**Kick-off memo: bomb disposal robot**

Police bomb squads need a remote-controlled robot that lifts, moves or disarms suspect objects while the crew stays away. We plan 12 a year.

**Lifting, on level ground**
- 90 kg at full reach over the nose. 250 kg within 1.3 m of the arm's slewing axis.
- Full reach at least 2.6 m from that axis. The arm must point all round.
- The robot must not tip itself, whatever the operator commands.
- The gripper opens at least 200 mm and can turn what it holds.

**Carrier**
- At most 1.8 m long without the arm, passes an 850 mm doorway, 460 kg ready for work.
- At least 2 km/h, a 20° ramp, a 100 mm kerb or loose beam, and turning on the spot on dry paving.

**Duty**
- Two-hour call-outs in rain and mud, with drive and arm at full power a quarter of the time.
- 24 V supply, charged indoors without unloading. Any battery gas is vented to EN 62485-2.
- The operator works by video alone. A stop button on the robot halts all motion but leaves the pictures on. A dead robot must be towable.

**Must fit**
- The squads' water-jet disruptor: 2.6 kg, 4 kN recoil at its mount, a lug with two M8 threads 32 mm apart, and a two-wire firing lead. The robot must be able to put it down and go on working.
- 100 m of spare field cable, which the crew lays by hand.

**Cost**
- €60,000 for parts and labour, and no more than €5,000 of tooling for the whole project.

We are a small special-vehicle builder with machining, sheet metal, welding, painting, assembly and an electronics bench. Outside firms offer us casting, forging, moulding, extrusion, printing, gear cutting, heat treatment, plating and hydraulics.

---

## A long arm on a narrow carrier

The doorway fixes the width, so the robot is strong over the nose and weak sideways. I set it 730 mm wide over the wheels, with the front axle 887 mm ahead of the turret axis. The jaws reach 2.96 m from that axis, and a load sits about 25 mm behind their tips. At full reach, 90 kg pulls 2.05 m ahead of the front axle: 883 N × 2.05 m = 1.8 kNm. The 250 kg load at 1.3 m makes only 1.0 kNm there, so over the nose it tests the joints, not the balance.

No sensible mass makes 90 kg safe to the side. The controller therefore has to know the load moment and stop the arm. Each shoulder cylinder stands on a load measuring pin. Tilt sensors in hull and arm and an angle sensor in the turret give the pose. Movement stops at three quarters of the tipping moment.

## Ten wheels instead of tracks

Tracks would cross the beam, but a thrown track strands the robot beside the device. Six large wheels alone leave 276 mm between tyres, and a belly 75 mm off the ground would settle on a 100 mm beam. I put a 220 mm wheel in each gap, 25 mm clear of level ground. The openings shrink to about 30 mm, and the small wheels add no scrub on flat paving.

Each side has one 1.6 kW gearmotor. A 16B chain drives the rear axle and four sealed chains link the axles. If an axle chain breaks, the wheels behind it still drive. Sprockets of 25 and 16 teeth match tyres of 344 and 220 mm, so all treads run at one speed.

The motor gives 3.82 Nm × 66 × 19/13 × 0.93 = 340 Nm a side. A 20° ramp needs 530 kg × 9.81 × sin 20° × 0.172 m = 306 Nm for both sides together. Turning on dry paving is the hard case, at an estimated 300 Nm a side. If one axle chain took the whole 500 Nm peak, it would pull 500/0.0633 = 7.9 kN against its 41 kN.

## A hull cut from plate

Cast hull parts would need patterns that twelve robots a year cannot repay within the tooling limit. Laser-cut and bent S355 needs none. Side plates are 4.76 mm, the belly 3.04 mm and the top frames 3.42 mm, welded into one box. The turret stands on a separate 9.53 mm deck of 450 HB steel, bolted down over a foam seal.

Axle housings, hubs and rims are turned aluminium. The axles are C45 with milled hexagons, which carry torque without keys. Housings slide in slots, and jack screws set the chains from outside.

## Oil in the arm, electricity elsewhere

Electric arm joints would avoid oil. But the knuckle needs 2.3 kNm nearly a metre out, and a worm drive of the turret's size weighs 21 kg without its motor. A knuckle cylinder weighs 4.5 kg. Cylinders move the four arm sections and the jaws. The turret and gripper roll, which must turn a full circle, are electric.

The arm is a boom of 990 mm, a jib of 570, a dipper of 650 and a forearm of 432 to its front end. Boom, jib and dipper are boxes of 3.42 mm S355; the forearm has 4.76 mm sides. Each inner cylinder lies inside the section before the joint that it moves.

The boom is weakest at the pin of the shoulder cylinders, where the floor is left out to let them in. There 883 N × 2.77 m plus about 1 kNm of arm weight (estimate) is 3.4 kNm. On a section modulus of 49,000 mm³ that is 70 MPa.

## Force at every joint

Needs are for 90 kg at full reach, with estimated arm weights. Supply is at 200 bar on the shortest lever of the travel.

- **Shoulder:** needs 3.8 kNm. Two 50 mm cylinders give 78.5 kN × 67 mm = 5.3 kNm. With 250 kg at 1.3 m it needs about 4.1.
- **Knuckle:** needs 2.3 kNm. A 55 mm cylinder gives 47.5 kN × 64 mm = 3.0 kNm.
- **Elbow:** needs 1.5 kNm. A 50 mm cylinder gives 39.3 kN × 54 mm = 2.1 kNm.
- **Wrist:** needs 0.8 kNm. A 50 mm cylinder gives 39.3 kN × 27 mm = 1.06 kNm.
- **Turret:** 800 Nm. Ground leaning 5° asks 3.6 kNm × sin 5° = 310 Nm. Its ball ring is rated for 13 kNm of tilting moment.
- **Roll:** 80 Nm, enough for 90 kg held 90 mm off the axis.

Pivot pins of 35, 30, 25 and 20 mm are hardened 42CrMo4 in greased bronze bushes. At full cylinder force the bushes see 26 to 49 MPa. A flag on each pin keeps it from turning in its welded bosses.

## Gripping, turning and aiming

One cylinder closes both jaws through links. Each jaw gets 700 Nm when shut, or 3 kN at a tip 235 mm out. With friction of 0.2, two bare steel faces hold 1.2 kN: more than 90 kg weighs, but lifting asks for twice the load. Each jaw tip therefore has a polyurethane lining, glued into a pocket and 0.5 mm proud of the steel. It must grip with 0.3 even when wet, which has to be tested: 2 × 0.3 × 3 kN = 1.8 kN. Both sums are for handles and edges, on which the jaws close nearly parallel; on a wide box their faces spread and hold less. Once each face leans more than 17°, friction of 0.3 holds nothing, as tan 17° = 0.31. A box wider than about 145 mm is then squeezed out, so it has to be taken by a handle or an edge. For 250 kg, V-seats in the jaws hold a lifting bar by shape.

The disruptor bolts to a 7075 tang with a flared groove for each jaw. A shallow channel in each groove clears the lining, so that the tang sits on the steel of the jaws. The groove walls keep its aim, and a shoulder takes most of the recoil on both jaw tips. Its plug pulls away when the arm draws back after laying it down. Jaw oil passes a rotary union, while the camera cable hangs in a loop, so roll is limited to one turn.

## Batteries, cables and hoses

Full power is capped at 200 A, so a quarter of two hours takes 100 Ah. Four 12 V, 75 Ah sealed lead batteries give 150 Ah at 24 V. Lithium would save perhaps 60 kg, but the cost aim decides for lead. A 3 m³/h fan clears charging gas; the standard asks for 0.72.

The valve bank sits in the turret column, so only pressure and return pass the oil swivel. A slip ring in the swivel carries the wires. In the arm, hoses run on one side and cables on the other, with slack under every pivot. The firing pair has its own screened cable, and stays shorted until stop button, key and controller agree.

The stop circuit cuts contactor, pump and drives; radio and cameras have a separate feed. Cameras look from nose, column, mast and gripper. A reel on the column carries the field cable.

## Building and servicing it

Hull, column and arm sections are welded, then the arm's pivots are bored in line. Axles go in from outside as finished cartridges. Gearmotors, chains, pump, batteries and motor controllers follow, then the wheels, the turret with its deck, the circuit boards, the arm from boom to gripper, its hoses and the covers.

Batteries leave through the nose hatch: the front one lifts out and the others slide forward. Hand holes reach the cylinder unions. A handle on the tail releases both travel brakes, and the hull's lower corners are towing eyes.

## Check against the brief

- **90 kg at full reach:** joints met. Grip to be tested wet: bare jaws would hold only 1.4 times the load, and the linings should hold 1.8 kN / 883 N = 2.0 times. If they grip below 0.3, the jaws need more than their 160 bar. Balance to be tested: with the centre of mass an estimated 0.5 m behind the front axle, 530 kg holds down 2.6 kNm, so the load uses 70%.
- **250 kg within 1.3 m:** joints met on the dipper's eyes, with estimated arm weights; hooking on by video is to be tested. Balance is missed to the side: the load makes 2.45 kN × (1.3 − 0.36) m = 2.3 kNm about the tyres' outer edge, and 530 kg hold at most 5.2 kN × 0.36 m = 1.9. Over the tail it has to be worked out. The carrier needs outriggers, unless the buyer, still to be asked, wants 250 kg over the nose alone. The wrist carries it only with the forearm steep and a bar in the V-seats; at the ends of its travel it carries 250 kg no more than 0.4 m out. Two eyes welded under the dipper's front end therefore take such loads past wrist and jaws, on half-tonne shackles and a sling that the jaws hook to the load while the crew stays away. The elbow then needs 2.45 kN × 0.61 m = 1.5 kNm plus 0.2 of arm weight, of its 2.1. The knuckle has its 64 mm lever at full fold too. Less 0.5 kNm of arm weight, its 3.0 kNm hold the load up to 1.0 m ahead of it, so with the load at 1.3 m the boom may rise to 66°. Where their floors are left out, jib and dipper have section moduli of 40,000 and 28,500 mm³: 3.0 and 1.7 kNm make 75 and 60 MPa.
- **Reach:** met, 2.96 m. The turret turns 360°, but over the tail the boom has to be raised to clear mast and aerials.
- **No tipping:** to be tested; the limiter's software is still to be written. At full reach sideways the robot would tip with only 15 to 20 kg (estimate), so the limiter has to shorten the reach there and over the tail.
- **Gripper:** met, 250 mm opening and one full turn. A smooth box wider than about 145 mm cannot be held across its sides, only by a handle or an edge. To grip it, the jaws would need pivoting pads, which aren't in the model yet.
- **Length and doorway:** met, 1,584 and 730 mm.
- **Mass:** missed. The pieces add up to about 530 kg (estimate). Lithium would recover most of the excess, but lighter hulls also tip sooner. Question to the buyer: may 530 kg stand? Lithium gives 530 − 60 = 470 kg, still 10 kg over, and takes 60 kg × 9.81 × 0.35 m = 0.2 kNm off the 2.6 that hold the robot down: 90 kg at full reach would then use 75%, where the limiter stops the arm.
- **Speed:** met, 4,000 rpm / 66 × 13/19 × 1.08 m = 44.8 m/min, which is 2.7 km/h against 2.
- **Ramp:** torque met; grip to be tested.
- **Kerb, beam and turning:** to be tested. The turning margin is thin, 340 against 300 Nm; if it fails, lower gearing must turn spare speed into torque.
- **Two hours, rain and mud:** to be tested. At 200 A, lead batteries give clearly less than their rated 150 Ah. With 3 A for controller, radio and cameras a call-out takes 106 Ah, to be checked on the maker's discharge curve; if that falls short, larger batteries are needed. Drive and arm at full power would draw 229 A, so the cap slows the drive: the buyer has yet to say if it may.
- **24 V, charging in place:** met, by a socket on the tail. Venting is to be tested, as the fan's flow has yet to be measured in the hull.
- **Video, stop and towing:** provided; the stop circuit is to be tested on each robot. No hull camera looks astern, so reversing needs the turret turned or a tail camera added. The gearmotors' drag under tow has to be measured.
- **Disruptor:** fit met; holding the recoil missed, and holding aim under it to be tested. The recoil passes 0.5 m from the wrist pin: 4 kN × 0.5 m = 2.0 kNm, more than the wrist cylinder gives near the ends of its travel. In the pose drawn it also passes 1.12 m below the elbow pin: 4.5 kNm, where the elbow's cylinder gives 3.3 at best. The controller must therefore free the shot only in poses where every joint, the turret's too, holds the recoil and the robot stays on its wheels; these have to be worked out. This firing limit is not yet in the model that follows, and holds up its release.
- **Field cable:** to be tested. The reel has 0.69 litres between its flanges, so 100 m fits only as thin twin wire of about 1.5 × 3 mm. If the squads use thicker cable, the reel must grow.
- **Cost and tooling:** not costed. Lead batteries, plate work and catalogue units serve it, but both sums have to be worked out before release.

design.py (build123d, millimetres) builds the pieces and their assembly, and ends with product, the parts list, where each made piece names the folder of its shop programs. Its other words: bodies: what moves as one, the first standing still; joins: how the copies of a body hold; joints: a tree, each at 0 in the pose drawn; loops: pins that close a linkage; couples: gears, screws, belts and cables; rolls: how it runs on the floor; cables: drawn only; order: each copy with the way it comes from, and how far; show: about six seconds of the product at work; along: threaded on before the wire is fixed; yearly: how many are made in a year; spec: the ratings, loads, sizes and flows of such a product; drives: what moves each axis; tools: tool points with their payload; harnesses: wires and cables with their ends, holds and runs, cut to length. Part 1 of 5:

FILE: design.py
"""Bomb disposal robot: a ten-wheeled carrier, a turret and a hydraulic arm of four sections with a turning gripper."""
import math
from types import SimpleNamespace as Sizes

from build123d import *

# The turret axis stands on the origin and the nose points to -x.

# ---- Stock and fastener sizes
THIN, MEDIUM, THICK, HEAVY = 3.42, 4.76, 7.94, 9.53  # steel plate
ALU_SHEET, PANEL_SHEET = 3.04, 1.52
BEND_R = 10
CUT_PLAY = 0.3  # a turned piece in a laser-cut hole
RUN_PLAY = 0.06  # off a pin that turns in its bush
FLAT_PLAY = 0.04  # off a hexagon that drives a hub
PRESS, BUSH_CLOSE, RACE_PRESS = 0.06, 0.04, 0.02  # a bush in its tube, by how much its bore then closes, and an outer ring in its seat
PITCH = {3: 0.5, 4: 0.7, 5: 0.8, 6: 1, 8: 1.25, 10: 1.5, 12: 1.75}
TAP_DRILL = {3: 2.5, 4: 3.3, 5: 4.2, 6: 5, 8: 6.8, 10: 8.5, 12: 10.2}
CLEAR = {3: 3.4, 4: 4.5, 5: 5.5, 6: 6.6, 8: 9, 10: 11, 12: 13.5}
CIRCLIP = {12: Sizes(groove=11.5, t=1, slot=1.1, b=1.8, lug=3.3, hole=1.7, gap=3.3, grams=0.5), 14: Sizes(groove=13.4, t=1, slot=1.1, b=2.1, lug=3.5, hole=1.7, gap=3.3, grams=0.65),
           20: Sizes(groove=19, t=1.2, slot=1.3, b=2.6, lug=4, hole=2, gap=3.6, grams=1.3)}  # DIN 471
PIN_END, PIN_FLOAT = 4.5, 0.2  # a pin beyond what it holds; end play at each circlip

# ---- Hull
HULL_W = 480
INSIDE_W = HULL_W - 2 * MEDIUM
BELLY_T, FRAME_T = 3.04, THIN
NOSE_X, BROW_X, RAMP_X, BOX_X, TAIL_X = -1017, -369, 202, 262, 483
BELLY_Z, NOSE_Z, TOP_Z, DECK_Z, BOX_Z = 75, 327, 493, 506, 560
CHINE = 70
EAR_R, EAR_HOLE = 24, 22  # the side plates' corners stand out from the chines as lashing and towing eyes, for 1 t shackles
EARS = [(NOSE_X + EAR_R, BELLY_Z + EAR_R), (TAIL_X - EAR_R, BELLY_Z + EAR_R)]
FLOOR_Z = BELLY_Z + BELLY_T
WELL_FRONT, WELL_REAR, DECK_LAP = -202, 176, 17  # the opening under the deck, and how far the deck laps over its ends
DECK_UNDER = DECK_Z - HEAVY
DECK_SEAL_T, DECK_GAP, DECK_SPACER_D = 5, DECK_UNDER - TOP_Z, 18  # the deck stands on spacers, which set the squeeze of its flat seal
DECK_X, DECK_SIZE = (WELL_FRONT + WELL_REAR) / 2, (WELL_REAR - WELL_FRONT + 2 * DECK_LAP, HULL_W - 1)
DECK_SINK = 22.4  # for ISO 10642 M10
NOSE_SLOPE = math.degrees(math.atan2(TOP_Z - NOSE_Z, BROW_X - NOSE_X))
BELLY_PATH = [(NOSE_X, NOSE_Z - FRAME_T * math.cos(math.radians(NOSE_SLOPE))), (NOSE_X, BELLY_Z + CHINE), (NOSE_X + CHINE, BELLY_Z), (TAIL_X - CHINE, BELLY_Z), (TAIL_X, BELLY_Z + CHINE), (TAIL_X, BOX_Z - FRAME_T)]
NOSE_PATH = [(WELL_FRONT, TOP_Z), (BROW_X, TOP_Z), (NOSE_X, NOSE_Z)]
TAIL_PATH = [(TAIL_X, BOX_Z), (BOX_X, BOX_Z), (RAMP_X, TOP_Z), (WELL_REAR, TOP_Z)]
HATCH_W, HATCH_LAND, HATCH_EDGE = 470, 25, 12
GASKET_T, GASKET_GAP, GASKET_SPACER_D, HATCH_SCREW = 3, 2, 7, 4  # the screws clamp on spacers, which set the foam's squeeze
NOSE_HATCH = Sizes(path=NOSE_PATH, facet=1, start=12, length=606, along=5, across=3, t=ALU_SHEET)
MID_HATCH = Sizes(path=NOSE_PATH, facet=0, start=DECK_LAP + 3, length=135, along=2, across=3, t=ALU_SHEET)
TAIL_HATCH = Sizes(path=TAIL_PATH, facet=0, start=0, length=215, along=2, across=4, t=HEAVY)
RAIL, RAIL_H = 25.4, 19.05  # bars under the deck and the trays
RAIL_Y = (INSIDE_W - RAIL) / 2
DECK_SCREW_X = [DECK_X + 86 * k for k in range(-2, 3)]
DECK_SCREWS = [(x, s * RAIL_Y) for x in DECK_SCREW_X for s in (-1, 1)]
LEDGE_Z, LEDGE_L, LEDGE_HOLE = 282, 50, 39
LEDGE_TIE_X, LEDGE_TIE_HOLES = 8.3, (6, 22)
LEDGE_TOP, LEDGE_Y = LEDGE_Z + RAIL / 2, INSIDE_W / 2 - LEDGE_HOLE
TRAY_LEDGES, SHELF_LEDGES, TIE_LEDGES = (-693, -508), (-140, 59), (-330, 330)
LEDGE_X = sorted(TRAY_LEDGES + SHELF_LEDGES + TIE_LEDGES)
HIGH_LEDGES, HIGH_LEDGE_Z = (258, 341), 408
LEDGES = dict.fromkeys(LEDGE_X, LEDGE_Z) | dict.fromkeys(HIGH_LEDGES, HIGH_LEDGE_Z)
DATA_PLATE, DATA_PLATE_AT, DATA_PLATE_PITCH = (98, 40), (-538, 411), 84  # on the left wall; the same holes in the right wall hold the main fuse
WALL_UNIT_AT, WALL_UNIT_PITCH = (-366, 417), 32  # contactor on one wall, fuse block on the other
NOSE_CAMERA_AT = 644  # down the slope from the brow
RANGER_AT = [(-70, 255), (70, 255)]  # y, z in the nose wall
STOP_AT, ISOLATOR_AT, CHARGE_AT = (-140, 415), (160, 415), (100, 466)  # y, z in the tail wall
ARMING_AT = (-180, 480)  # key switch of the tool circuit
RELEASE_AT, RELEASE_L = (-135, 262), 36  # handle that lifts both travel brakes for towing
VENT_AT, FAN_AT, VENT_D, VENT_BORE, VENT_L = (-150, 283), (0, 520), 40, 32, 16  # air comes in at the nose, passes the batteries and leaves under the tail lid
RANGER_D, PANEL_UNIT_D = 18, 22  # M18 x 1 sensors; 22 mm panel units to IEC 60947-5-1

# ---- Running gear; z runs outward from the hull's side
REAR_AXLE_X, AXLE_STEP = 353, 310
RACE_Z, COLLAR_L, HUB_L, CAP_T, BASE_H = -4, 12, 36, 5, 16
BIG = Sizes(name="Main", z=172, d=35, bearing="30207", race=72, wide=18.25, cone=17, collar=45, seal=8, top=62, spigot=82, back=-14, body=88, base=150, bolts=(53, 22), screw=10,
            flats=30, cap=44, teeth=25, tyre=344, seat=250, tyre_from=29, tyre_to=119, lugs=28)
SMALL = Sizes(name="Small", z=135, d=25, bearing="30205", race=52, wide=16.25, cone=15, collar=32, seal=7, top=50, spigot=62, back=-13, body=66, base=118, bolts=(41, 17), screw=8,
              flats=22, cap=34, teeth=16, tyre=220, seat=180, tyre_from=50, tyre_to=100, lugs=18)
AXLES = [(REAR_AXLE_X - k * AXLE_STEP, SMALL if k % 2 else BIG) for k in range(5)]  # from the tail forward
AXLE_NAMES = ["rear wheel", "rear small wheel", "middle wheel", "front small wheel", "front wheel"]
HUB_D, HUB_PILOT, HUB_BACK, HUB_FACE = 136, 60, 86, 104
WHEEL_PCD, WHEEL_BOLTS, RIM_FACE, RIM_LIP = 110, 5, 113, 6
DRAIN_D, DRAIN_AT = 11, (97, 17)  # radius, and degrees from a bolt
POCKETS, POCKET_FROM, POCKET_TO, POCKET_DEEP, POCKET_R, RIB = 10, 31, 80, 28, 5.5, 7
AXLE_CHAIN = Sizes(pitch=15.875, roller=10.16, tooth=8.7, inside=9.53, plates=22.4, pins=25.4, pin=5.3, height=15)  # sealed 530, ISO 10190, 41 kN
MOTOR_CHAIN = Sizes(pitch=25.4, roller=15.88, tooth=16.2, inside=17.02, plates=32, pins=36.1, pin=8.28, height=21)  # 16B-1, ISO 606, 60 kN; its clip faces inboard
ROW_Z = [-30, -64]  # outer and inner chain
SPROCKET_L, SPROCKET_END = ROW_Z[0] - ROW_Z[1] + AXLE_CHAIN.tooth, ROW_Z[1] - AXLE_CHAIN.tooth / 2
SPROCKET_WALL, SPROCKET_HOLES = 7.5, (76, 20)  # hub round the axle; circle and size of six lightening holes
MOTOR_TEETH, DRIVE_TEETH, MOTOR_CHAIN_C, MOTOR_Y = 13, 19, 176, 78
MOTOR_X = REAR_AXLE_X - MOTOR_CHAIN_C
# The chains are set from outside by sliding the housings in slots: all five astern for the motor chain (1.3% of wear), then each ahead of the one behind it (1.1%)
TAKE_UP_ASTERN, TAKE_UP_AHEAD, HOUSING_SCREW_L = 5, 4, 30
JACK = Sizes(side=19.05, long=12.7, gap=2, screw=8, reach=45)  # welded block and screw that push a housing against its chain's pull
MOTOR_FEET, MOTOR_FOOT_T = [(x, y) for x in (-50, 50) for y in (-60, 60)], 11
BED_FROM, BED_TO, BED_W, BED_T = 112, 405, 302, 12.7
BED_WAIST = (245, 256)  # from this x on, under the pump, it has this width
BED_TOP = FLOOR_Z + BED_T

BATTERY, BATTERY_R = (168, 260, 210), 6
PLINTH = (175, 272, 10.5)  # hold-down ledge B13, EN 50342-2
BAND, BAND_Z = (5, 20), 170  # a foam band round each case takes up its tolerance of 2
BAY_TO, BAY_PLAY = -185, 0.5
BATTERY_X = [BAY_TO - BAY_PLAY - (3.5 - k) * PLINTH[0] for k in range(4)]
BAY_FROM = BATTERY_X[0] - PLINTH[0] / 2 - BAY_PLAY
BATTERY_RAIL, STOP_W = (15.875, 12.7), 120
BATTERY_RAIL_Y = (PLINTH[1] + BATTERY_RAIL[0]) / 2 + BAY_PLAY
# With its two clamps off, the front battery lifts out through the nose hatch; the others slide forward to its place under their felt-lined clamps
CLAMP = Sizes(length=160, lip=13.5, heel=8, pitch=110, z=FLOOR_Z + BATTERY_RAIL[1])
PAD_W, PAD_T = 5, 2.5
PUMP_X, BUFFER_H, BUFFER_STUD, PUMP_FOOT_T = 375, 30, 12, 4
PUMP_Z, PUMP_EAR_X, PUMP_EARS = BED_TOP + BUFFER_H, TAIL_X - BELLY_T - BUFFER_H, [(-113, 190), (113, 190)]  # two more buffers steady it on the tail wall
PUMP_FEET = [(x, y) for x in (-60, 15) for y in (-113, 113)]
TRAY_W, TRAY_FROM, TRAY_TO, TRAY_Z, TRAY_R = 414, -704, -486, 335, 4
TRAY_PATH = [(TRAY_W / 2, LEDGE_TOP + ALU_SHEET), (175, LEDGE_TOP + ALU_SHEET), (175, TRAY_Z), (-175, TRAY_Z), (-175, LEDGE_TOP + ALU_SHEET), (-TRAY_W / 2, LEDGE_TOP + ALU_SHEET)]
BOARD, BOARD_T, BOARD_EDGE, STANDOFF_L, STANDOFF_D = (110, 140), 1.6, 5, 12, 4.2
BOARD_HOLES = [(i * (BOARD[0] / 2 - BOARD_EDGE), j * (BOARD[1] / 2 - BOARD_EDGE)) for i in (-1, 1) for j in (-1, 0, 1)]
CONTROLLER_AT, VALVE_BOARD_AT = (-635, -80), (-635, 80)
CONTROLLER_HEADERS = {"J1": (2, 1, -52), "J3": (8, 1, -36), "J4": (10, 1, -16), "J5": (12, 1, 18), "J6": (14, 1, 44), "J7": (12, -1, 44)}  # Micro-Fit: pins, edge, y
VALVE_HEADERS = {"J1": (4, 1, -52), "J3": (12, 1, -24), "J4": (8, 1, 44), "J5": (6, 1, 14)}
HEADER_X, PEG_X, PEG_D = BOARD[0] / 2 - 6.3, BOARD[0] / 2 - 4.6, 3
TRAY_TIE_X, TRAY_TIE_Y, SHELF_TIE_X, SHELF_TIE_Y, TIE_SLOT = -497, (-132, -98, -34, 28, 64, 124), -120, (-37, -19), (7, 4)
SHELF_FROM, SHELF_TO, SHELF_Z = -147, 70, LEDGE_TOP + ALU_SHEET
TRAVEL_DRIVE = Sizes(at=(-62, 85), size=(150, 180, 32))
ARM_DRIVE = Sizes(at=(-62, -110), size=(100, 120, 32))

# ---- Turret
SLEW = Sizes(d=312, h=70, ring=190, bore=110, ring_low=442, case_pcd=290, ring_pcd=160, worm_y=150, worm_z=440, worm_from=-114, worm_to=100)
FOOT_Z, FOOT_T, FOOT_L, FOOT_W = 510, 15, 290, 218
COLUMN_Z, COLUMN_TOP, COLUMN_IN, CHEEK_T = FOOT_Z + FOOT_T, 1205, 187, 6.35
COLUMN_FRONT = [(-114, 692), (-FOOT_L / 2, 600), (-FOOT_L / 2, COLUMN_Z)]
CHEEK = [(FOOT_L / 2, COLUMN_Z), (FOOT_L / 2, COLUMN_TOP, 30), (58, COLUMN_TOP, 35), (-57, 940, 150), (-78, 840), (*COLUMN_FRONT[0], 100), (*COLUMN_FRONT[1], BEND_R + THIN), COLUMN_FRONT[2]]
BACK_X, BACK_TOP = FOOT_L / 2 - THIN, 1172
BACK_HOLE = Sizes(size=(130, 96), z=592)  # hand hole for the unions and plugs in the foot
SCUPPER, SCUPPER_Y = (30, 10), 60  # notches that drain the foot at the back
SHOULDER_AT, RAM_FOOT_AT, RAM_Y = (95, 1165), (7, 669), 34
STEP_FROM, STEP_TO, STEP_Z, STEP_LUG, STEP_RIB, STEP_RIB_T = -50, 50, 610, 32, 40, HEAVY  # cross plate under the shoulder cylinders
LOAD_PIN = Sizes(tip=11, end=82, socket=74, groove=3)  # from the column's middle outward
KEEPER, KEEPER_SCREWS, KEEPER_WAY = (48, 18), [(-16, 17), (16, 17)], 12  # axle holder of a load pin, and the holes in the cheek for its screws
BREAKOUT, BREAKOUT_AT, BREAKOUT_PITCH = (40, 40, 24), (58, 755), 28  # potted box where the slip ring's one cable parts into eight
SWIVEL = Sizes(head=60, top=586, flange=100, flange_t=10, pcd=86, body=70, flats=60, low=352)
FORK_SCREWS, FORK_W = (122, 144), 90
FEED_Y, SWIVEL_RING = 17, (66, 2)  # half the pitch of the feed unions; the O-ring on the swivel's flange
VALVE_Z, VALVE_SIZE, VALVE_SCREWS = 660, (60, 176, 110), [(y, z) for y in (-60, 60) for z in (20, 90)]
SIDE_CAMERA, SIDE_CAMERA_AT, SIDE_CAMERA_PITCH, CAMERA_SHELF = (170, 57, 57), (28, 882), 80, (150, 68)
BACK_GLAND_AT = (57.5, 835)  # y, z in the column's back
REEL_D, REEL_W, REEL_CORE, REEL_LIP, REEL_CRANK, REEL_TURN = 170, 70, 90, (6, 22), 58, -26
KNOB_D, KNOB_L, KNOB_SEAT, DRAG_T, DRAG_GAP, WASHER_T = 18, 30, 17.6, 3, 2.7, 3
REEL_BOSS, KNOB_SLEEVE = (34, 1), (8, 18)  # the reel bears on the cheek with its boss only; the knob turns on a sleeve

# ---- Tail fittings
LID_Z = BOX_Z + GASKET_GAP + TAIL_HATCH.t
LID_X = TAIL_X - TAIL_HATCH.length / 2
RADIO, RADIO_AT, RADIO_PORT_D = (130, 170, 78), (363, -78), 64
AERIAL_AT, AERIAL_STUD = (398, -190), 16
MAST_AT, MAST_TURN, MAST_SPAN, MAST_D, MAST_WALL, MAST_LEG = (426, 122), 71, 132, 25.4, 3, 495
SOCKET_D, SOCKET_H, SOCKET_FLOOR, SOCKET_SET = 44, 90, 25, 65
MAST_SHELF_Z, MAST_SHELF_W, CAMERA_PITCH = 470, 22, 54

# ---- Arm. In a section's frame x runs from its pivot to the next, y is up, and z is across.
BOSS_H, BUSH_WALL, BUSH_FLANGE, THRUST_PLAY, CAP_PLAY = THICK, 3, 3, 0.5, 0.25
CROSS_H, CROSS_T, LEVER_LUG, ANCHOR_LUG = 45, 6.35, 70, 130  # cross ribs lead a cylinder's force from the ends of its lugs into the webs
FLAG = Sizes(flats=15, long=4.5, slot=36, head=52, tail=20, reach=55)  # on the far end of each pivot pin, so that it turns only in its bushes
NIPPLE_Z = -24  # grease nipple in each pivot tube
EYE_PIN, EYE_W, EYE_R, LUG_GAP, LUG_R, SLEEVE_D = 20, 25, 20, 26, 24, 28
EYE_BUSH = 23  # outside of the wrapped bush in each cylinder eye, ISO 3547
BOOM = Sizes(name="Boom", length=990, top=34, under=137, width=170, t=THIN, heel=40, corner=34, floor=(300, 825), lever=(258, -21), anchor=(600, -64))
JIB = Sizes(name="Jib", length=570, top=29, under=127, width=146, t=THIN, heel=10, corner=16, floor=(175, 425), lever=(77, -64), anchor=(211, -58))
DIPPER = Sizes(name="Dipper", length=650, top=24, under=108, width=122, t=THIN, heel=10, corner=24, floor=(160, 410), lever=(65, -55), anchor=(239, -62))
SLING_EYE, SLING_EYE_H, SLING_HOLE = (600, -130), 70, 12  # under the dipper's front end, for loads that the wrist cannot carry; 0.5 t shackles
FOREARM = Sizes(name="Forearm", length=432, top=21, under=97, width=88 + 2 * MEDIUM, t=MEDIUM, heel=28, keel=117, floor=(80, 318), lever=(34, -80), anchor=None)
SHOULDER = Sizes(name="Shoulder", d=35, tube=53.975, bore=38.1, boss=60, gap=COLUMN_IN, wall=CHEEK_T, nipple=235, angle=13, low=-3, high=82, torque=4800, peak=12000, speed=5)
KNUCKLE = Sizes(name="Knuckle", d=30, tube=47.625, bore=31.75, boss=54, gap=BOOM.width - 2 * THIN, wall=THIN, nipple=235, angle=-33.5, low=-100, high=0, torque=2900, peak=4500, speed=12)
ELBOW = Sizes(name="Elbow", d=25, tube=38.1, bore=28.575, boss=48, gap=JIB.width - 2 * THIN, wall=THIN, nipple=235, angle=-51.5, low=-100, high=0, torque=2000, peak=3200, speed=12)
WRIST = Sizes(name="Wrist", d=20, tube=34.925, bore=22.225, boss=40, gap=DIPPER.width - 2 * THIN, wall=THIN, nipple=150, angle=45, low=-90, high=50, torque=1000, peak=3200, speed=15)
# The ends of each stroke are the joint's stops.
SHOULDER_RAM = Sizes(bore=50, rod=25, closed=491, stroke=259, side_ports=True)
KNUCKLE_RAM = Sizes(bore=55, rod=25, closed=313, stroke=154.5, side_ports=False)
ELBOW_RAM = Sizes(bore=50, rod=25, closed=293, stroke=131.5, side_ports=False)
WRIST_RAM = Sizes(bore=50, rod=25, closed=332, stroke=164, side_ports=False)
ARM = [(SHOULDER, BOOM, SHOULDER_RAM), (KNUCKLE, JIB, KNUCKLE_RAM), (ELBOW, DIPPER, ELBOW_RAM), (WRIST, FOREARM, WRIST_RAM)]
OIL_BAR, JAW_BAR, FITTING_L, PORT_PITCH = 200, 160, 28, 20
TAB, TAB_SLOT = (22, 28), (9, 4)  # tie tabs
HAND_HOLE, HAND_LAND, HAND_EDGE = (100, 70), 13, 7  # over the unions of each inner cylinder, and under the boom's middle tabs
TILT_SENSOR, TILT_PITCH = (44, 24, 16), 18
TILT_AT = {"Boom": (372, 56), "Jib": (262, 50), "Dipper": (240, 42), "Forearm": (255, 28)}  # along each section, and to the left on its floor
PANEL_FROM, PANEL_TOP, PANEL_UNDER, PANEL_SCREW, PANEL_SCREW_X = 122, 15, 90, 4, 135
WINDOW = (150, 305, 76)  # behind the panel: from, to, height

# ---- Roll unit and gripper. z runs along the roll axis from the forearm's end face, y is up.
ROLL_DROP = 38
ROLL_PLAY, ROLL_LEAD = 0.4, 1  # between the painted webs, and the lead-in
ROLL_BLOCK = (FOREARM.width - 2 * FOREARM.t - ROLL_PLAY, 118, 112)
ROLL_SCREWS = [(y, z) for y in (-36, 36) for z in (-24, -90)]
FRONT_TAPER = Sizes(name="32008", d=40, race=68, wide=19, cup=14.5, back=-28, grams=(89, 181))
REAR_TAPER = Sizes(name="32006", d=30, race=55, wide=17, cup=13, back=-82, grams=(56, 114))
ROLL_SEAL = (48, 68, 8)
UNION_D, RING_Z, OIL_Z = 40, (-36, -55, -74), (-45.5, -64.5)
RING_GROOVE, RING_CORD, GLIDE_RING = (32.5, 3.2), 2.65, (37, 3)  # rotary seals in grooves to ISO 7425-1
OIL_GROOVE, OIL_RAMP = (42, 6), 2.5  # each port opens into a groove of the bore, with ramps for the seals to pass
WEEP_D, WEEP_Z = 4, (-11, -103)  # oil that passes an outer seal drips out underneath
OIL_Y, OIL_D, SPINDLE_OIL_X, SPINDLE_OIL_D = 45, 7, 8, 8
CROSS_HOLE, OIL_PLUG, PLUG_SEAT = 5, (6, 6.5), 7
NUT_H, STUB_D, STUB_FROM, STUB_TO, STUB_FLATS = 7, 20, -140, -109, 17
ROLL_MOTOR_SCREWS, ROLL_FLANGE_T = [(x, y) for x in (-35, 35) for y in (-28, 28)], 8
GLAND_AT, GLAND_D, CABLE_WAY = (32, 48), 16, 9.5
FLANGE_D, FLANGE_FROM, FLANGE_TO, FLANGE_PCD, FLANGE_PILOT, FLANGE_SINK, FLANGE_SINK_D = 80, 3, 19, 63, 40, 8.5, 13.5
GRIP_D, GRIP_PILOT, PILOT_H = 70, 36, 3
HEAD_FROM, HEAD_FLOOR, HEAD_H, JAW_Z, JAW_X, HEAD_R = 140, 158, 70, 178, 62, 18
HEAD_SCREWS = [(x, y) for x in (-22, 22) for y in (-14, 14)]
JAW_L, JAW_GAP, JAW_PIN, LINK_PIN, LINK_L, LINK_W = 235, 28, 14, 12, 110, 26
JAW_H = JAW_GAP + 2 * THICK
TONGUE, LINK_FACES, JAW_STROKE = 7.6, (3.95, 8.9), (-4, 41)  # the rod's end, and the inner faces of the two pairs of links
HEAD_SLOT, HEAD_NOTCH = 44.6, (13, 178)
BITE = HEAVY / 2 - JAW_X  # the gripping edge, from the jaw's pin
JAW_LINK_AT, TIP_FROM, TIP_SCREWS = (119, -44), 138, [(148, -34), (189, -44)]
NOTCHES, NOTCH_R = (197, 207, 217), 2.5
LINING = Sizes(x=211, length=38, deep=4, proud=0.5, play=0.4)  # pocket in each jaw tip, and how far its lining stands out
VEE_AT, VEE_HALF, VEE_DEEP, VEE_R = 165, 23, 12, 10  # seat for round work
JAW_RANGE = (-1, 29)  # linings meet, and tips 250 apart
ROD_PIN_Z = JAW_Z + JAW_LINK_AT[0] - math.sqrt(LINK_L**2 - (JAW_X + JAW_LINK_AT[1]) ** 2)
GRIP_CAMERA_Z = 170
TOOL_SOCKET_AT, TOOL_SOCKET_PITCH = (-42, 149), 20  # x, z on top of the cross head
TOOL_Z, TOOL_TILT, TOOL_DROP, TOOL_PITCH = 440, 29, 42, 32
TANG_BACK, TANG_HALF, TANG_T = -90, 32, 28
TANG = [(TANG_BACK, -TANG_HALF, 3), (-27, -TANG_HALF, 10), (31, 0, 6), (20, TANG_HALF, 14), (TANG_BACK, TANG_HALF, 3)]
TANG_SLOT, TANG_FLARE, TANG_RELIEF = JAW_H + 0.2, 5, 10  # a flared groove on each side takes a jaw
TANG_SHOULDER = JAW_Z + JAW_L - TOOL_Z  # both jaw tips butt on it


# ======== Sketches and features that many pieces share
ON_BASE = (Align.CENTER, Align.CENTER, Align.MIN)
HANGING = (Align.CENTER, Align.CENTER, Align.MAX)


def polar(radius, degrees):
    return radius * math.cos(math.radians(degrees)), radius * math.sin(math.radians(degrees))


def bolt_circle(diameter, count, start=0):
    return [polar(diameter / 2, start + 360 * k / count) for k in range(count)]


def corner_holes(size, edge=8):
    return [(i * (size[0] / 2 - edge), j * (size[1] / 2 - edge)) for i in (-1, 1) for j in (-1, 1)]


def outline(corners, plane=Plane.XY):
    """A face through corners (x, y) or (x, y, radius)."""
    points = [c[:2] for c in corners]
    if sum(a[0] * b[1] - a[1] * b[0] for a, b in zip(points, points[1:] + points[:1])) < 0:
        points.reverse()
    face = Face(Wire.make_polygon(points))
    for x, y, radius in (c for c in corners if len(c) == 3):
        face = face.fillet_2d(radius, [face.vertices().sort_by_distance((x, y, 0))[0]])
    return plane * face


def half_section(corners):
    """Half of a turned piece, through corners (radius, z)."""
    return outline(corners, Plane.XZ)


def ring_section(bore, outside, z0, z1, edge=0.5):
    a, b = bore / 2, outside / 2
    return half_section([(a + edge, z0), (b - edge, z0), (b, z0 + edge), (b, z1 - edge), (b - edge, z1), (a + edge, z1), (a, z1 - edge), (a, z0 + edge)])


def fold_section(path, t, radius=BEND_R):
    """The edge of a bent sheet that lies to the left of path."""
    points = [Vector(p) for p in path]
    normals = [(b - a).normalized().rotate(Axis.Z, 90) for a, b in zip(points, points[1:])]
    face, back = [], []
    for p, a, b in zip(points, normals[:1] + normals, normals + normals[-1:]):
        q, turn = p + (a + b) * (t / (1 + a.dot(b))), a.cross(b).Z
        radii = [(), ()] if abs(turn) < 1e-6 else [(radius + t,), (radius,)][:: 1 if turn > 0 else -1]
        face.append((p.X, p.Y, *radii[0]))
        back.append((q.X, q.Y, *radii[1]))
    return outline(face + back[::-1])


def facet(path, k):
    """The plane of one flat of a bent sheet: x along the path, z into the metal."""
    along = (Vector(path[k + 1]) - Vector(path[k])).normalized()
    return Plane(Vector(path[k]), along, along.rotate(Axis.Z, 90))


def holes(points, d, plane=Plane.XY, reach=40):
    """Through holes on both sides of a plane."""
    with Locations(*[plane.location * Pos(*p) for p in points]):
        Cylinder(d / 2, 2 * reach, mode=Mode.SUBTRACT)


def drilled(points, d, depth, plane):
    """Blind holes under a plane, with the drill's point."""
    drill = Solid.revolve(half_section([(0, 0), (d / 2, 0), (d / 2, -depth), (0, -depth - 0.3 * d)]), 360, Axis.Z)
    with Locations(*[plane.location * Pos(*p) for p in points]):
        add(drill, mode=Mode.SUBTRACT)


def counterbored(points, d, depth, plane):
    with Locations(*[plane.location * Pos(*p) for p in points]):
        Cylinder(d / 2, depth, align=HANGING, mode=Mode.SUBTRACT)


def tapped(points, d, depth, plane):
    """Blind threads, drilled three pitches deeper."""
    drilled(points, TAP_DRILL[d], depth + 3 * PITCH[d], plane)
    counterbored(points, d, depth, plane)


def facing(x=0, y=0, z=0, way=(0, 0, 1), x_dir=None):
    return Plane((x, y, z), x_dir or ((0, 1, 0) if way[0] else (1, 0, 0)), way)


def hexagon(across_flats, z=0):
    return outline(bolt_circle(across_flats / math.cos(math.pi / 6), 6), Plane.XY.offset(z))


def drive_flats(across_flats, z0, z1):
    """Six flats on a shaft along z."""
    waste = Face(Wire.make_circle(across_flats), [hexagon(across_flats - FLAT_PLAY).outer_wire()])
    extrude(Pos(0, 0, z0) * waste, z1 - z0, (0, 0, 1), mode=Mode.SUBTRACT)


def hex_bore(across_flats):
    extrude(hexagon(across_flats), 300, both=True, mode=Mode.SUBTRACT)


def hub_bore(axle, back, front):
    """The bore of a hub before broaching, from the front, with a lead-in at each end that takes in the corners."""
    mouth, bore = axle.d / 2 + 0.5, axle.flats / 2 - 0.5
    return [(mouth, front), (bore, front - mouth + bore), (bore, back + mouth - bore), (mouth, back)]


def window(centre, length, width, plane=Plane.XY, radius=12, reach=20):
    with BuildSketch(plane) as opening:
        with Locations(centre):
            RectangleRounded(length, width, radius)
    extrude(opening.sketch, reach, both=True, mode=Mode.SUBTRACT)


def tie_slots(x, lanes, plane):
    """A slot on each side of a lane makes a bridge for a cable tie."""
    for y in {lane + s * 9 for lane in lanes for s in (-1, 1)}:
        window((x, y), *TIE_SLOT, plane, radius=1.8)


def cover_size(size):
    return [side + 2 * HAND_LAND for side in size]


def cover_screws(size):
    return corner_holes(cover_size(size), HAND_EDGE)


def hand_hole(x, y, size=HAND_HOLE):
    window((x, y), *size, radius=20)
    holes(cover_screws(size), PANEL_SCREW, facing(x, y))


def hand_cover(size):
    with BuildPart() as cover:
        with BuildSketch():
            RectangleRounded(*cover_size(size), HAND_EDGE)
        extrude(amount=PANEL_SHEET)
        holes(cover_screws(size), CLEAR[PANEL_SCREW] + CUT_PLAY)
    return cover.part


def strip(length, width, t):
    with BuildPart() as plate:
        Box(length, width, t, align=(Align.MIN, Align.CENTER, Align.MIN))
    return plate.part


def sleeve(bore, outside, length, edge=0.5):
    with BuildPart() as ring:
        revolve(ring_section(bore, outside, 0, length, edge), Axis.Z)
    return ring.part


# ======== Hull
def housing_bolts(axle):
    """x is up."""
    return [(i * axle.bolts[0], j * axle.bolts[1]) for i in (-1, 1) for j in (-1, 1)]


def make_side_plate():
    corners = [(x, BELLY_Z, EAR_R) for x in (NOSE_X, TAIL_X)]
    with BuildPart() as plate:
        extrude(outline([*corners, TAIL_PATH[0], (*TAIL_PATH[1], BEND_R + FRAME_T), (*TAIL_PATH[2], BEND_R), (*NOSE_PATH[1], BEND_R + FRAME_T), NOSE_PATH[2]]), MEDIUM)
        with BuildSketch():
            for k, (x, axle) in enumerate(AXLES):
                travel = TAKE_UP_ASTERN + k * TAKE_UP_AHEAD
                with Locations((x + TAKE_UP_ASTERN - travel / 2, axle.z)):
                    SlotCenterToCenter(travel, axle.spigot + CUT_PLAY)
                    with Locations(*[p[::-1] for p in housing_bolts(axle)]):
                        SlotCenterToCenter(travel, CLEAR[axle.screw])
        extrude(amount=MEDIUM, mode=Mode.SUBTRACT)
        holes(EARS, EAR_HOLE)
        holes(LEDGES.items(), CLEAR[8])
        holes(bolt_circle(DATA_PLATE_PITCH, 2, NOSE_SLOPE), CLEAR[5], facing(*DATA_PLATE_AT))
        holes([(WALL_UNIT_AT[0], WALL_UNIT_AT[1] + s * WALL_UNIT_PITCH / 2) for s in (-1, 1)], CLEAR[6])
    return plate.part


def make_data_plate():
    with BuildPart() as plate:
        with BuildSketch():
            RectangleRounded(*DATA_PLATE, 4)
        extrude(amount=PANEL_SHEET)
        holes(bolt_circle(DATA_PLATE_PITCH, 2), CLEAR[5])
    return plate.part


def make_belly():
    with BuildPart() as belly:
        extrude(fold_section(BELLY_PATH, BELLY_T), INSIDE_W / 2, both=True)
        holes([(BELLY_PATH[0][1] - z, y) for y, z in RANGER_AT], RANGER_D + CUT_PLAY, facet(BELLY_PATH, 0))
        holes([(z - BELLY_PATH[4][1], y) for y, z in (STOP_AT, ISOLATOR_AT, CHARGE_AT, ARMING_AT, RELEASE_AT)], PANEL_UNIT_D + CUT_PLAY, facet(BELLY_PATH, 4))
        holes([(BELLY_PATH[0][1] - VENT_AT[1], VENT_AT[0])], VENT_D + CUT_PLAY, facet(BELLY_PATH, 0))
        holes([(FAN_AT[1] - BELLY_PATH[4][1], FAN_AT[0])], VENT_D + CUT_PLAY, facet(BELLY_PATH, 4))
        holes([(PUMP_Z + z - BELLY_PATH[4][1], y) for y, z in PUMP_EARS], CLEAR[8], facet(BELLY_PATH, 4))
    return belly.part


def hatch_plane(hatch):
    """On the frame's outer face, in the middle of the hatch: x toward the tail, z outward."""
    return Plane(facet(hatch.path, hatch.facet).location * Pos(hatch.start + hatch.length / 2, 0) * Rot(0, 180, 0))


def hatch_screws(hatch):
    x, y = hatch.length / 2 - HATCH_EDGE, HATCH_W / 2 - HATCH_EDGE
    return [(x * (2 * i / (hatch.along - 1) - 1), y * (2 * j / (hatch.across - 1) - 1))
            for i in range(hatch.along) for j in range(hatch.across) if i in (0, hatch.along - 1) or j in (0, hatch.across - 1)]


def hatch_frame(path, hatches):
    with BuildPart() as frame:
        extrude(fold_section(path, FRAME_T), INSIDE_W / 2, both=True)
        for hatch in hatches:
            window((0, 0), hatch.length - 2 * HATCH_LAND, HATCH_W - 2 * HATCH_LAND, hatch_plane(hatch))
            holes(hatch_screws(hatch), HATCH_SCREW, hatch_plane(hatch), reach=6)
    return frame.part


def make_nose_frame():
    with BuildPart() as frame:
        add(hatch_frame(NOSE_PATH, [MID_HATCH, NOSE_HATCH]))
        holes([(NOSE_CAMERA_AT, 0)], 12 + CUT_PLAY, facet(NOSE_PATH, 1))
    return frame.part


def make_tail_frame():
    return hatch_frame(TAIL_PATH, [TAIL_HATCH])


def hatch_sheet(hatch, t, gasket=False):
    with BuildPart() as sheet:
        with BuildSketch():
            RectangleRounded(hatch.length, HATCH_W, 8)
        extrude(amount=t)
        holes(hatch_screws(hatch), GASKET_SPACER_D if gasket else CLEAR[HATCH_SCREW] + CUT_PLAY)
        if gasket:
            window((0, 0), hatch.length - 2 * HATCH_LAND, HATCH_W - 2 * HATCH_LAND)
    return sheet.part


def make_nose_cover():
    return hatch_sheet(NOSE_HATCH, NOSE_HATCH.t)


def make_middle_cover():
    return hatch_sheet(MID_HATCH, MID_HATCH.t)


def make_nose_gasket():
    return hatch_sheet(NOSE_HATCH, GASKET_T, True)


def make_middle_gasket():
    return hatch_sheet(MID_HATCH, GASKET_T, True)


def make_tail_gasket():
    return hatch_sheet(TAIL_HATCH, GASKET_T, True)


def mast_feet():
    return [(MAST_AT[0] + x, MAST_AT[1] + y) for x, y in bolt_circle(MAST_SPAN, 2, MAST_TURN)]


def make_tail_lid():
    hull, radio = facing(-LID_X), facing(RADIO_AT[0] - LID_X, RADIO_AT[1])
    with BuildPart() as lid:
        add(hatch_sheet(TAIL_HATCH, TAIL_HATCH.t))
        holes(mast_feet(), CLEAR[10], hull)
        holes([AERIAL_AT], AERIAL_STUD + CUT_PLAY, hull)
        holes(corner_holes(RADIO, 12), CLEAR[6], radio)
        holes([(0, -RADIO_PORT_D / 2)], RADIO_PORT_D, radio)
    return lid.part


def make_deck_rail():
    with BuildPart() as rail:
        with Locations((DECK_X, 0)):
            Box(WELL_REAR - WELL_FRONT, RAIL, RAIL_H, align=HANGING)
        holes([(x, 0) for x in DECK_SCREW_X], 10)
    return rail.part


def make_deck_seal():
    with BuildPart() as seal:
        with BuildSketch():
            with Locations((DECK_X, 0)):
                RectangleRounded(*DECK_SIZE, 8)
        extrude(amount=DECK_SEAL_T)
        window((DECK_X, 0), WELL_REAR - WELL_FRONT, INSIDE_W - 2 * RAIL, radius=3)
        holes(DECK_SCREWS, DECK_SPACER_D)
    return seal.part


def make_deck():
    with BuildPart() as deck:
        with BuildSketch():
            with Locations((DECK_X, 0)):
                RectangleRounded(*DECK_SIZE, 8)
            Circle(SLEW.ring / 2 + 2, mode=Mode.SUBTRACT)
        extrude(amount=HEAVY)
        holes(DECK_SCREWS, CLEAR[10])
        with Locations(*[(x, y, HEAVY) for x, y in bolt_circle(SLEW.case_pcd, 12, 15)]):
            CounterSinkHole(CLEAR[10] / 2, DECK_SINK / 2, counter_sink_angle=90)
    return deck.part


def make_bed_plate():
    (waist, narrow), half = BED_WAIST, BED_W / 2
    right = [(BED_FROM, half), (waist, half), (waist, narrow / 2), (BED_TO, narrow / 2)]
    with BuildPart() as bed:
        extrude(outline([(x, s * y, 10) for s in (1, -1) for x, y in right[::s]]), BED_T)
        window((MOTOR_X, 0), 70, BED_W - 30)
        window((PUMP_X - 56, 0), 148, 196)
        for s in (-1, 1):
            window((REAR_AXLE_X, s * narrow / 2), 40, 12, radius=4)  # lets the drive sprocket off its axle
        holes([(MOTOR_X + x, s * MOTOR_Y + y) for x, y in MOTOR_FEET for s in (-1, 1)], 10)
        holes([(PUMP_X + x, y) for x, y in PUMP_FEET], 8)
    return bed.part


def make_battery_stop():
    return strip(STOP_W, *BATTERY_RAIL)


def clamp_screws():
    return [x + s * CLAMP.pitch / 2 for x in BATTERY_X for s in (-1, 1)]


def make_battery_rail():
    with BuildPart() as rail:
        add(strip(BAY_TO - BAY_FROM, *BATTERY_RAIL))
        holes([(x - BAY_FROM, 0) for x in clamp_screws()], 6)
    return rail.part


def make_battery_clamp():
    """Its lip reaches over the battery's ledge on -y."""
    with BuildPart() as clamp:
        with BuildSketch():
            with Locations((0, (CLAMP.heel - CLAMP.lip) / 2)):
                RectangleRounded(CLAMP.length, CLAMP.heel + CLAMP.lip, 3)
        extrude(amount=THIN)
        holes(bolt_circle(CLAMP.pitch, 2), CLEAR[6])
    return clamp.part


def make_ledge():
    with BuildPart() as ledge:
        Box(RAIL, RAIL, LEDGE_L, align=HANGING)
        tapped([(0, 0)], 8, 16, Plane.XY)
        holes([(0, -LEDGE_HOLE)], 6, Plane.YZ)
        holes([(LEDGE_TIE_X, -z) for z in LEDGE_TIE_HOLES], 4, Plane.YZ)  # for a cable tie
    return ledge.part


def make_board_tray():
    """x is across the hull, y is up and z is along it."""
    level = Plane((0, TRAY_Z, 0), (0, 0, 1), (0, 1, 0))
    with BuildPart() as tray:
        extrude(Pos(0, 0, TRAY_FROM) * fold_section(TRAY_PATH, ALU_SHEET, TRAY_R), TRAY_TO - TRAY_FROM)
        holes([(x, s * LEDGE_Y) for x in TRAY_LEDGES for s in (-1, 1)], CLEAR[6], level, reach=50)
        holes([(x + a, y + b) for x, y in (CONTROLLER_AT, VALVE_BOARD_AT) for a, b in BOARD_HOLES], STANDOFF_D, level)
        tie_slots(TRAY_TIE_X, TRAY_TIE_Y, level)
    return tray.part


def make_drive_shelf():
    with BuildPart() as shelf:
        with BuildSketch():
            with Locations(((SHELF_FROM + SHELF_TO) / 2, 0)):
                RectangleRounded(SHELF_TO - SHELF_FROM, TRAY_W, 5)
        extrude(amount=ALU_SHEET)
        holes([(x, s * LEDGE_Y) for x in SHELF_LEDGES for s in (-1, 1)], CLEAR[6])
        for drive in (TRAVEL_DRIVE, ARM_DRIVE):
            holes(corner_holes(drive.size), CLEAR[5], facing(*drive.at))
        tie_slots(SHELF_TIE_X, SHELF_TIE_Y, Plane.XY)
    return shelf.part


# ======== Running gear
def inner_seat_floor(axle):
    return RACE_Z + axle.wide


def housing_profiles(axle):
    """Outside and bore of a bearing housing, each from the hull outward. The seats are N7."""
    end, seat, step = axle.top + axle.seal + 2, (axle.race - RACE_PRESS) / 2, axle.race / 2 - (4 if axle is BIG else 3)
    outside = [(axle.spigot / 2 - 1, axle.back), (axle.spigot / 2, axle.back + 1), (axle.spigot / 2, 0), (axle.base / 2 - 0.5, 0), (axle.base / 2, 0.5), (axle.base / 2, BASE_H - 1),
               (axle.base / 2 - 1, BASE_H), (axle.body / 2 + 1, BASE_H), (axle.body / 2, BASE_H + 1), (axle.body / 2, end - 1), (axle.body / 2 - 1, end)]
    floor = inner_seat_floor(axle)
    bore = [(seat + 1, axle.back), (seat, axle.back + 1), (seat, floor), (step, floor),
            (step, axle.top - axle.wide), (seat, axle.top - axle.wide), (seat, end - 1), (seat + 0.5, end)]
    return outside, bore


def bearing_housing(axle):
    outside, bore = housing_profiles(axle)
    with BuildPart() as housing:
        revolve(half_section(outside + bore[::-1]), Axis.Z)
        holes(housing_bolts(axle), CLEAR[axle.screw])
    return housing.part


def make_main_housing():
    return bearing_housing(BIG)


def make_small_housing():
    return bearing_housing(SMALL)


def nut_plate(axle):
    """Inside the hull, for two of a housing's screws, so that they are slackened from outside alone."""
    with BuildPart() as plate:
        with BuildSketch():
            SlotCenterToCenter(2 * axle.bolts[1], 2 * axle.screw + 2, rotation=90)
        extrude(amount=HEAVY)
        holes(bolt_circle(2 * axle.bolts[1], 2, 90), axle.screw)
    return plate.part


def make_main_nut_plate():
    return nut_plate(BIG)


def make_small_nut_plate():
    return nut_plate(SMALL)


def make_jack_block():
    with BuildPart() as jack:
        Box(JACK.side, JACK.side, JACK.long, align=ON_BASE)
        holes([(0, 0)], JACK.screw)
    return jack.part


def axle_ends(axle):
    """Each end stops 1 short of its hub, so that the cap clamps."""
    return SPROCKET_END + 1, axle.top + COLLAR_L + HUB_L - 1


def axle_flats(axle):
    """From and to of the hexagons under sprocket and hub."""
    inner, outer = axle_ends(axle)
    return (inner, inner + SPROCKET_L), (axle.top + COLLAR_L, outer)


def axle_profile(axle):
    """k6 under the bearings, which slip over the end."""
    (inner, outer), seat, slip, collar = axle_ends(axle), (axle.d + 0.01) / 2, (axle.d - 0.06) / 2, axle.collar / 2
    return [(slip - 1, inner), (slip, inner + 1), (slip, RACE_Z - 3), (seat, RACE_Z - 1), (seat, axle.top), (collar - 0.5, axle.top), (collar, axle.top + 1),
            (collar, axle.top + COLLAR_L - 0.5), (collar - 0.5, axle.top + COLLAR_L), (slip, axle.top + COLLAR_L), (slip, outer - 1), (slip - 1, outer)]


def axle_shaft(axle):
    inner, outer = axle_ends(axle)
    with BuildPart() as shaft:
        revolve(half_section([(0, inner), *axle_profile(axle), (0, outer)]), Axis.Z)
        for span in axle_flats(axle):
            drive_flats(axle.flats, *span)
        tapped([(0, 0)], 10, 20, facing(z=outer))
        tapped([(0, 0)], 10, 20, facing(z=inner, way=(0, 0, -1)))
    return shaft.part


def make_main_axle():
    return axle_shaft(BIG)


def make_small_axle():
    return axle_shaft(SMALL)


def bearing_spacer(axle):
    """Between taper bearings it is faced at assembly for 0.05 of end play."""
    return sleeve(axle.d + 0.5, axle.collar - 1, axle.top - RACE_Z - 2 * axle.cone)


def make_main_bearing_spacer():
    return bearing_spacer(BIG)


def make_small_bearing_spacer():
    return bearing_spacer(SMALL)


def sprocket_spacer(axle):
    """The inner seal runs on it."""
    return sleeve(axle.d + 0.05, axle.collar, RACE_Z - SPROCKET_END - SPROCKET_L, 1)


def make_main_sprocket_spacer():
    return sprocket_spacer(BIG)


def make_small_sprocket_spacer():
    return sprocket_spacer(SMALL)


def make_main_axle_cap():
    return sleeve(CLEAR[10], BIG.cap, CAP_T)


def make_small_axle_cap():
    return sleeve(CLEAR[10], SMALL.cap, CAP_T)


def make_hub():
    back, pilot, flange = BIG.top + COLLAR_L, (HUB_PILOT - 0.1) / 2, HUB_D / 2
    front = back + HUB_L
    with BuildPart() as hub:
        revolve(half_section([(pilot - 1, back), (pilot, back + 1), (pilot, HUB_BACK - 2), (pilot + 2, HUB_BACK), (flange - 1, HUB_BACK), (flange, HUB_BACK + 1),
                              (flange, HUB_FACE - 1), (flange - 1, HUB_FACE), (pilot, HUB_FACE), (pilot, front - 1), (pilot - 1, front), *hub_bore(BIG, back, front)]), Axis.Z)
        holes(bolt_circle(WHEEL_PCD, WHEEL_BOLTS), 12, facing(z=HUB_FACE))
        hex_bore(BIG.flats)
    return hub.part


def tyre_seat(axle):
    """The outside of a rim, from the hull outward: lead-in, seat and lip."""
    seat, lip = axle.seat / 2, axle.tyre_to + RIM_LIP
    return [(seat - 1, axle.tyre_from), (seat, axle.tyre_from + 3), (seat, axle.tyre_to), (seat + RIM_LIP, axle.tyre_to), (seat + RIM_LIP, lip - 2), (seat + RIM_LIP - 2, lip)]


def make_main_rim():
    wall, pilot, eye = BIG.seat / 2 - 4, HUB_PILOT / 2, BIG.cap / 2 + 1
    dish = [(108, BIG.tyre_to + RIM_LIP), (103, RIM_FACE + 2), (78, RIM_FACE), (eye, RIM_FACE)]
    inside = [(eye, HUB_FACE + 7), (pilot, HUB_FACE + 7), (pilot, HUB_FACE + 1), (pilot + 1, HUB_FACE), (wall - 6, HUB_FACE), (wall, HUB_FACE - 6), (wall, BIG.tyre_from + 1), (wall + 1, BIG.tyre_from)]
    with BuildPart() as rim:
        revolve(half_section(tyre_seat(BIG) + dish + inside), Axis.Z)
        holes(bolt_circle(WHEEL_PCD, WHEEL_BOLTS), CLEAR[12], facing(z=RIM_FACE))
        holes([polar(*DRAIN_AT)], DRAIN_D, facing(z=RIM_FACE + 2))
    return rim.part


def rim_pocket():
    """One wedge between two ribs of the small rim, about +x."""
    half = math.radians(180 / POCKETS)
    return outline([(x, s * (x * math.tan(half) - RIB / 2 / math.cos(half)), POCKET_R) for x, s in ((POCKET_FROM, -1), (POCKET_TO, -1), (POCKET_TO, 1), (POCKET_FROM, 1))])


def make_small_rim():
    back, wall = SMALL.top + COLLAR_L, SMALL.seat / 2 - 5
    front = back + HUB_L
    with BuildPart() as rim:
        revolve(half_section([*tyre_seat(SMALL), (wall + 3, SMALL.tyre_to + RIM_LIP), (wall, front), *hub_bore(SMALL, back, front),
                              (wall - 3, back), (wall, SMALL.tyre_from)]), Axis.Z)
        extrude([Pos(0, 0, front) * Rot(0, 0, 360 * k / POCKETS) * rim_pocket() for k in range(POCKETS)], -POCKET_DEEP, mode=Mode.SUBTRACT)
        hex_bore(SMALL.flats)
    return rim.part


# ======== Turret
def make_column_foot():
    with BuildPart() as foot:
        Box(FOOT_L, FOOT_W, FOOT_T, align=ON_BASE)
        holes([(0, 0)], SWIVEL.head + 0.5)
        holes(bolt_circle(SLEW.ring_pcd, 12, 15), 12)
        holes(bolt_circle(SWIVEL.pcd, 4, 45), 6)
    return foot.part


def make_column_cheek():
    with BuildPart() as cheek:
        extrude(outline(CHEEK), CHEEK_T)
        holes([SHOULDER_AT], SHOULDER.boss - 8 + CUT_PLAY)
        holes([RAM_FOOT_AT], EYE_PIN + CUT_PLAY)  # takes the reel's axle on the left; the load pins go in through it on the right
        holes([(x, -y) for x, y in KEEPER_SCREWS], KEEPER_WAY, facing(*RAM_FOOT_AT))
        holes(bolt_circle(BREAKOUT_PITCH, 2), CLEAR[4] + CUT_PLAY, facing(*BREAKOUT_AT))
    return cheek.part

def make_column_back():
    with BuildPart() as back:
        with Locations((0, (COLUMN_Z + BACK_TOP) / 2)):
            Box(COLUMN_IN, BACK_TOP - COLUMN_Z, THIN, align=ON_BASE)
        holes([(y, VALVE_Z + z) for y, z in VALVE_SCREWS], CLEAR[8])
        hand_hole(0, BACK_HOLE.z, BACK_HOLE.size)
        for s in (-1, 1):
            window((s * SCUPPER_Y, COLUMN_Z), SCUPPER[0], 2 * SCUPPER[1], radius=4)
        holes([(s * BACK_GLAND_AT[0], BACK_GLAND_AT[1]) for s in (-1, 1)], 12)  # M12 x 1.5 cable glands
    return back.part


def make_column_cover():
    return hand_cover(BACK_HOLE.size)


def make_column_front():
    with BuildPart() as front:
        extrude(fold_section(COLUMN_FRONT, THIN), COLUMN_IN / 2, both=True)
    return front.part


def make_column_step():
    return strip(STEP_TO - STEP_FROM, COLUMN_IN, HEAVY)


def pin_lug(height, behind, ahead):
    """A lug round a cylinder pin at the origin, with its welded edge at y = height and a square end for each cross rib."""
    front = [(ahead, height - CROSS_H)] * (ahead > LUG_R)
    with BuildPart() as lug:
        extrude(outline([(-LUG_R, -LUG_R, LUG_R - 1), (LUG_R, -LUG_R, LUG_R - 1), *front, (ahead, height), (-behind, height), (-behind, height - CROSS_H)]), THICK)
        holes([(0, 0)], EYE_PIN)
    return lug.part


def make_column_lug():
    with BuildPart() as lug:
        add(pin_lug(RAM_FOOT_AT[1] - STEP_Z - HEAVY, STEP_LUG, STEP_LUG))
        holes(KEEPER_SCREWS, 6)
    return lug.part


def make_column_rib():
    return strip(STEP_RIB, COLUMN_IN, STEP_RIB_T)


def make_keeper_plate():
    """Its edge lies in a groove of the load pin, which can then neither turn nor walk."""
    with BuildPart() as keeper:
        with BuildSketch():
            with Locations((0, EYE_PIN / 2 - LOAD_PIN.groove + 0.1 + KEEPER[1] / 2)):
                RectangleRounded(*KEEPER, 3)
        extrude(amount=MEDIUM)
        holes(KEEPER_SCREWS, CLEAR[6])
    return keeper.part


def make_torque_fork():
    jaw, half = SWIVEL.flats / 2 + 0.15, FORK_W / 2
    tail = FORK_SCREWS[1] + 12
    with BuildPart() as fork:
        extrude(outline([(-22, -half, 3), (50, -half, 10), (tail, -14, 5), (tail, 14, 5), (50, half, 10), (-22, half, 3), (-22, jaw, 2), (38, jaw, 5), (38, -jaw, 5), (-22, -jaw, 2)]), MEDIUM)
        holes([(x, 0) for x in FORK_SCREWS], CLEAR[6])
    return fork.part


def make_camera_shelf():
    x, y = CAMERA_SHELF[0] / 2, CAMERA_SHELF[1] / 2
    with BuildPart() as shelf:
        extrude(outline([(-x, -y), (x, -y), (x, y, 8), (-x, y, 8)]), -MEDIUM)
        holes(bolt_circle(SIDE_CAMERA_PITCH, 2), CLEAR[6])
    return shelf.part


def make_reel():
    bore, rim, core, boss, back = EYE_PIN / 2 + 0.25, REEL_D / 2, REEL_CORE / 2, REEL_BOSS[0] / 2, REEL_BOSS[1]
    with BuildPart() as reel:
        revolve(half_section([(bore + 1, 0), (boss, 0), (boss, back), (rim - 1, back), (rim, back + 1), (rim, REEL_LIP[0]), (core, REEL_LIP[0]), (core, REEL_W - REEL_LIP[1]),
                              (rim, REEL_W - REEL_LIP[1]), (rim, REEL_W - 3), (rim - 3, REEL_W), (bore + 0.5, REEL_W), (bore, REEL_W - 0.5), (bore, 1)]), Axis.Z)
        holes([(REEL_CRANK, 0)], 6, facing(z=REEL_W), reach=REEL_LIP[1] + 1)
    return reel.part


def make_reel_knob():
    r, bore = KNOB_D / 2, (KNOB_SLEEVE[0] + CUT_PLAY) / 2
    with BuildPart() as knob:
        revolve(half_section([(bore, 0), (r - 0.5, 0), (r, 0.5), (r, KNOB_L - 2), (r - 2, KNOB_L), (5.5, KNOB_L), (5.5, KNOB_SEAT), (bore, KNOB_SEAT)]), Axis.Z)
    return knob.part


# ======== Mast
def make_mast_hoop():
    r = MAST_SPAN / 2
    with BuildPart() as hoop:
        with BuildLine(Plane.XZ):
            Line((-r, 0), (-r, MAST_LEG))
            ThreePointArc((-r, MAST_LEG), (0, MAST_LEG + r), (r, MAST_LEG))
            Line((r, MAST_LEG), (r, 0))
        with BuildSketch(facing(-r)):
            Circle(MAST_D / 2)
            Circle(MAST_D / 2 - MAST_WALL, mode=Mode.SUBTRACT)
        sweep()
    return hoop.part


def make_mast_shelf():
    with BuildPart() as shelf:
        Box(MAST_SPAN - 16, MAST_SHELF_W, MEDIUM, align=ON_BASE)
        holes(bolt_circle(MAST_SPAN, 2), MAST_D + CUT_PLAY)
        holes(bolt_circle(CAMERA_PITCH, 2), CLEAR[4])
    return shelf.part


def make_mast_socket():
    r, bore = SOCKET_D / 2, (MAST_D + 0.6) / 2
    with BuildPart() as socket:
        revolve(half_section([(5, 0), (r - 0.5, 0), (r, 0.5), (r, SOCKET_H - 3), (r - 3, SOCKET_H), (bore + 1, SOCKET_H), (bore, SOCKET_H - 1), (bore, SOCKET_FLOOR), (5, SOCKET_FLOOR)]), Axis.Z)
        counterbored([(0, 0)], 8, r, facing(r, 0, SOCKET_SET, (1, 0, 0)))
    return socket.part


# ======== Arm
def web_outline(link):
    """Round about its own pivot, so that it can fold inside the section before."""
    heel = (-15, -58) if link is FOREARM else (link.heel, -link.under)
    touch = math.atan2(-heel[1], -heel[0]) - math.acos(link.top / math.hypot(*heel))
    nose = (-link.top * math.tan(math.pi / 4 + touch / 2), link.top, link.top)
    end = link.length + link.top
    if link is FOREARM:
        return [nose, (*heel, 30), (link.heel, -link.keel, 12), (link.length, -link.under, 2), (link.length, link.top, 2)]
    toe = [(link.length - 15, -link.under, 20), (end, -50, 20)] if link is DIPPER else [(end, -link.under, 20)]
    return [nose, (*heel, 12), *toe, (end, link.top, link.corner)]


def section_web(link, own, following=None):
    with BuildPart() as web:
        extrude(outline(web_outline(link)), link.t)
        holes([(0, 0)], own.tube + CUT_PLAY)
        holes([link.lever], EYE_PIN + (CUT_PLAY if link is BOOM else 10))  # a short pin and its circlips go in through the larger hole
        if following:
            holes([(link.length, 0)], following.boss - 8 + CUT_PLAY)
            holes([link.anchor], EYE_PIN + CUT_PLAY)
    return web.part


def make_boom_web():
    return section_web(BOOM, SHOULDER, KNUCKLE)


def make_jib_web():
    return section_web(JIB, KNUCKLE, ELBOW)


def make_dipper_web():
    return section_web(DIPPER, ELBOW, WRIST)


def block_screws():
    return [(FOREARM.length + z, y - ROLL_DROP) for y, z in ROLL_SCREWS]


def panel_screws():
    return [(PANEL_SCREW_X, y) for x, y in block_screws()[::2]]


def make_forearm_web():
    with BuildPart() as web:
        add(section_web(FOREARM, WRIST))
        window(((WINDOW[0] + WINDOW[1]) / 2, -ROLL_DROP), WINDOW[1] - WINDOW[0], WINDOW[2])
        holes(block_screws(), CLEAR[8])
        holes(panel_screws(), PANEL_SCREW)
    return web.part


def make_forearm_panel():
    with BuildPart() as panel:
        extrude(outline([(PANEL_FROM, -PANEL_UNDER, 4), (FOREARM.length, -PANEL_UNDER, 4), (FOREARM.length, PANEL_TOP, 4), (PANEL_FROM, PANEL_TOP, 4)]), PANEL_SHEET)
        holes(block_screws(), CLEAR[8])
        holes(panel_screws(), CLEAR[PANEL_SCREW])
    return panel.part


def union_x(link):
    """Where the hose unions of the cylinder inside a section lie."""
    ram = next(after[2] for (_, before, _), after in zip(ARM, ARM[1:]) if before is link)
    return round(link.anchor[0] + ram_ports(ram).origin.X - FITTING_L / 2)


def section_top(link):
    with BuildPart() as top:
        add(strip(link.floor[1] if link is FOREARM else link.length - 30 * (link is DIPPER), link.width - 2 * link.t, THIN))
        if link.anchor:
            hand_hole(union_x(link), 0)
    return top.part


def tilt_seat(link):
    x, y = TILT_AT[link.name]
    return facing(x - link.floor[0], y, THIN)


def section_bottom(link):
    """Open at both ends, where a cylinder and the next section swing through."""
    with BuildPart() as bottom:
        add(strip(link.floor[1] - link.floor[0], link.width - 2 * link.t, THIN))
        holes(bolt_circle(TILT_PITCH, 2), CLEAR[4], tilt_seat(link))
        if link is BOOM:
            hand_hole(TABS["Boom"][1][0] - link.floor[0], 0)
    return bottom.part
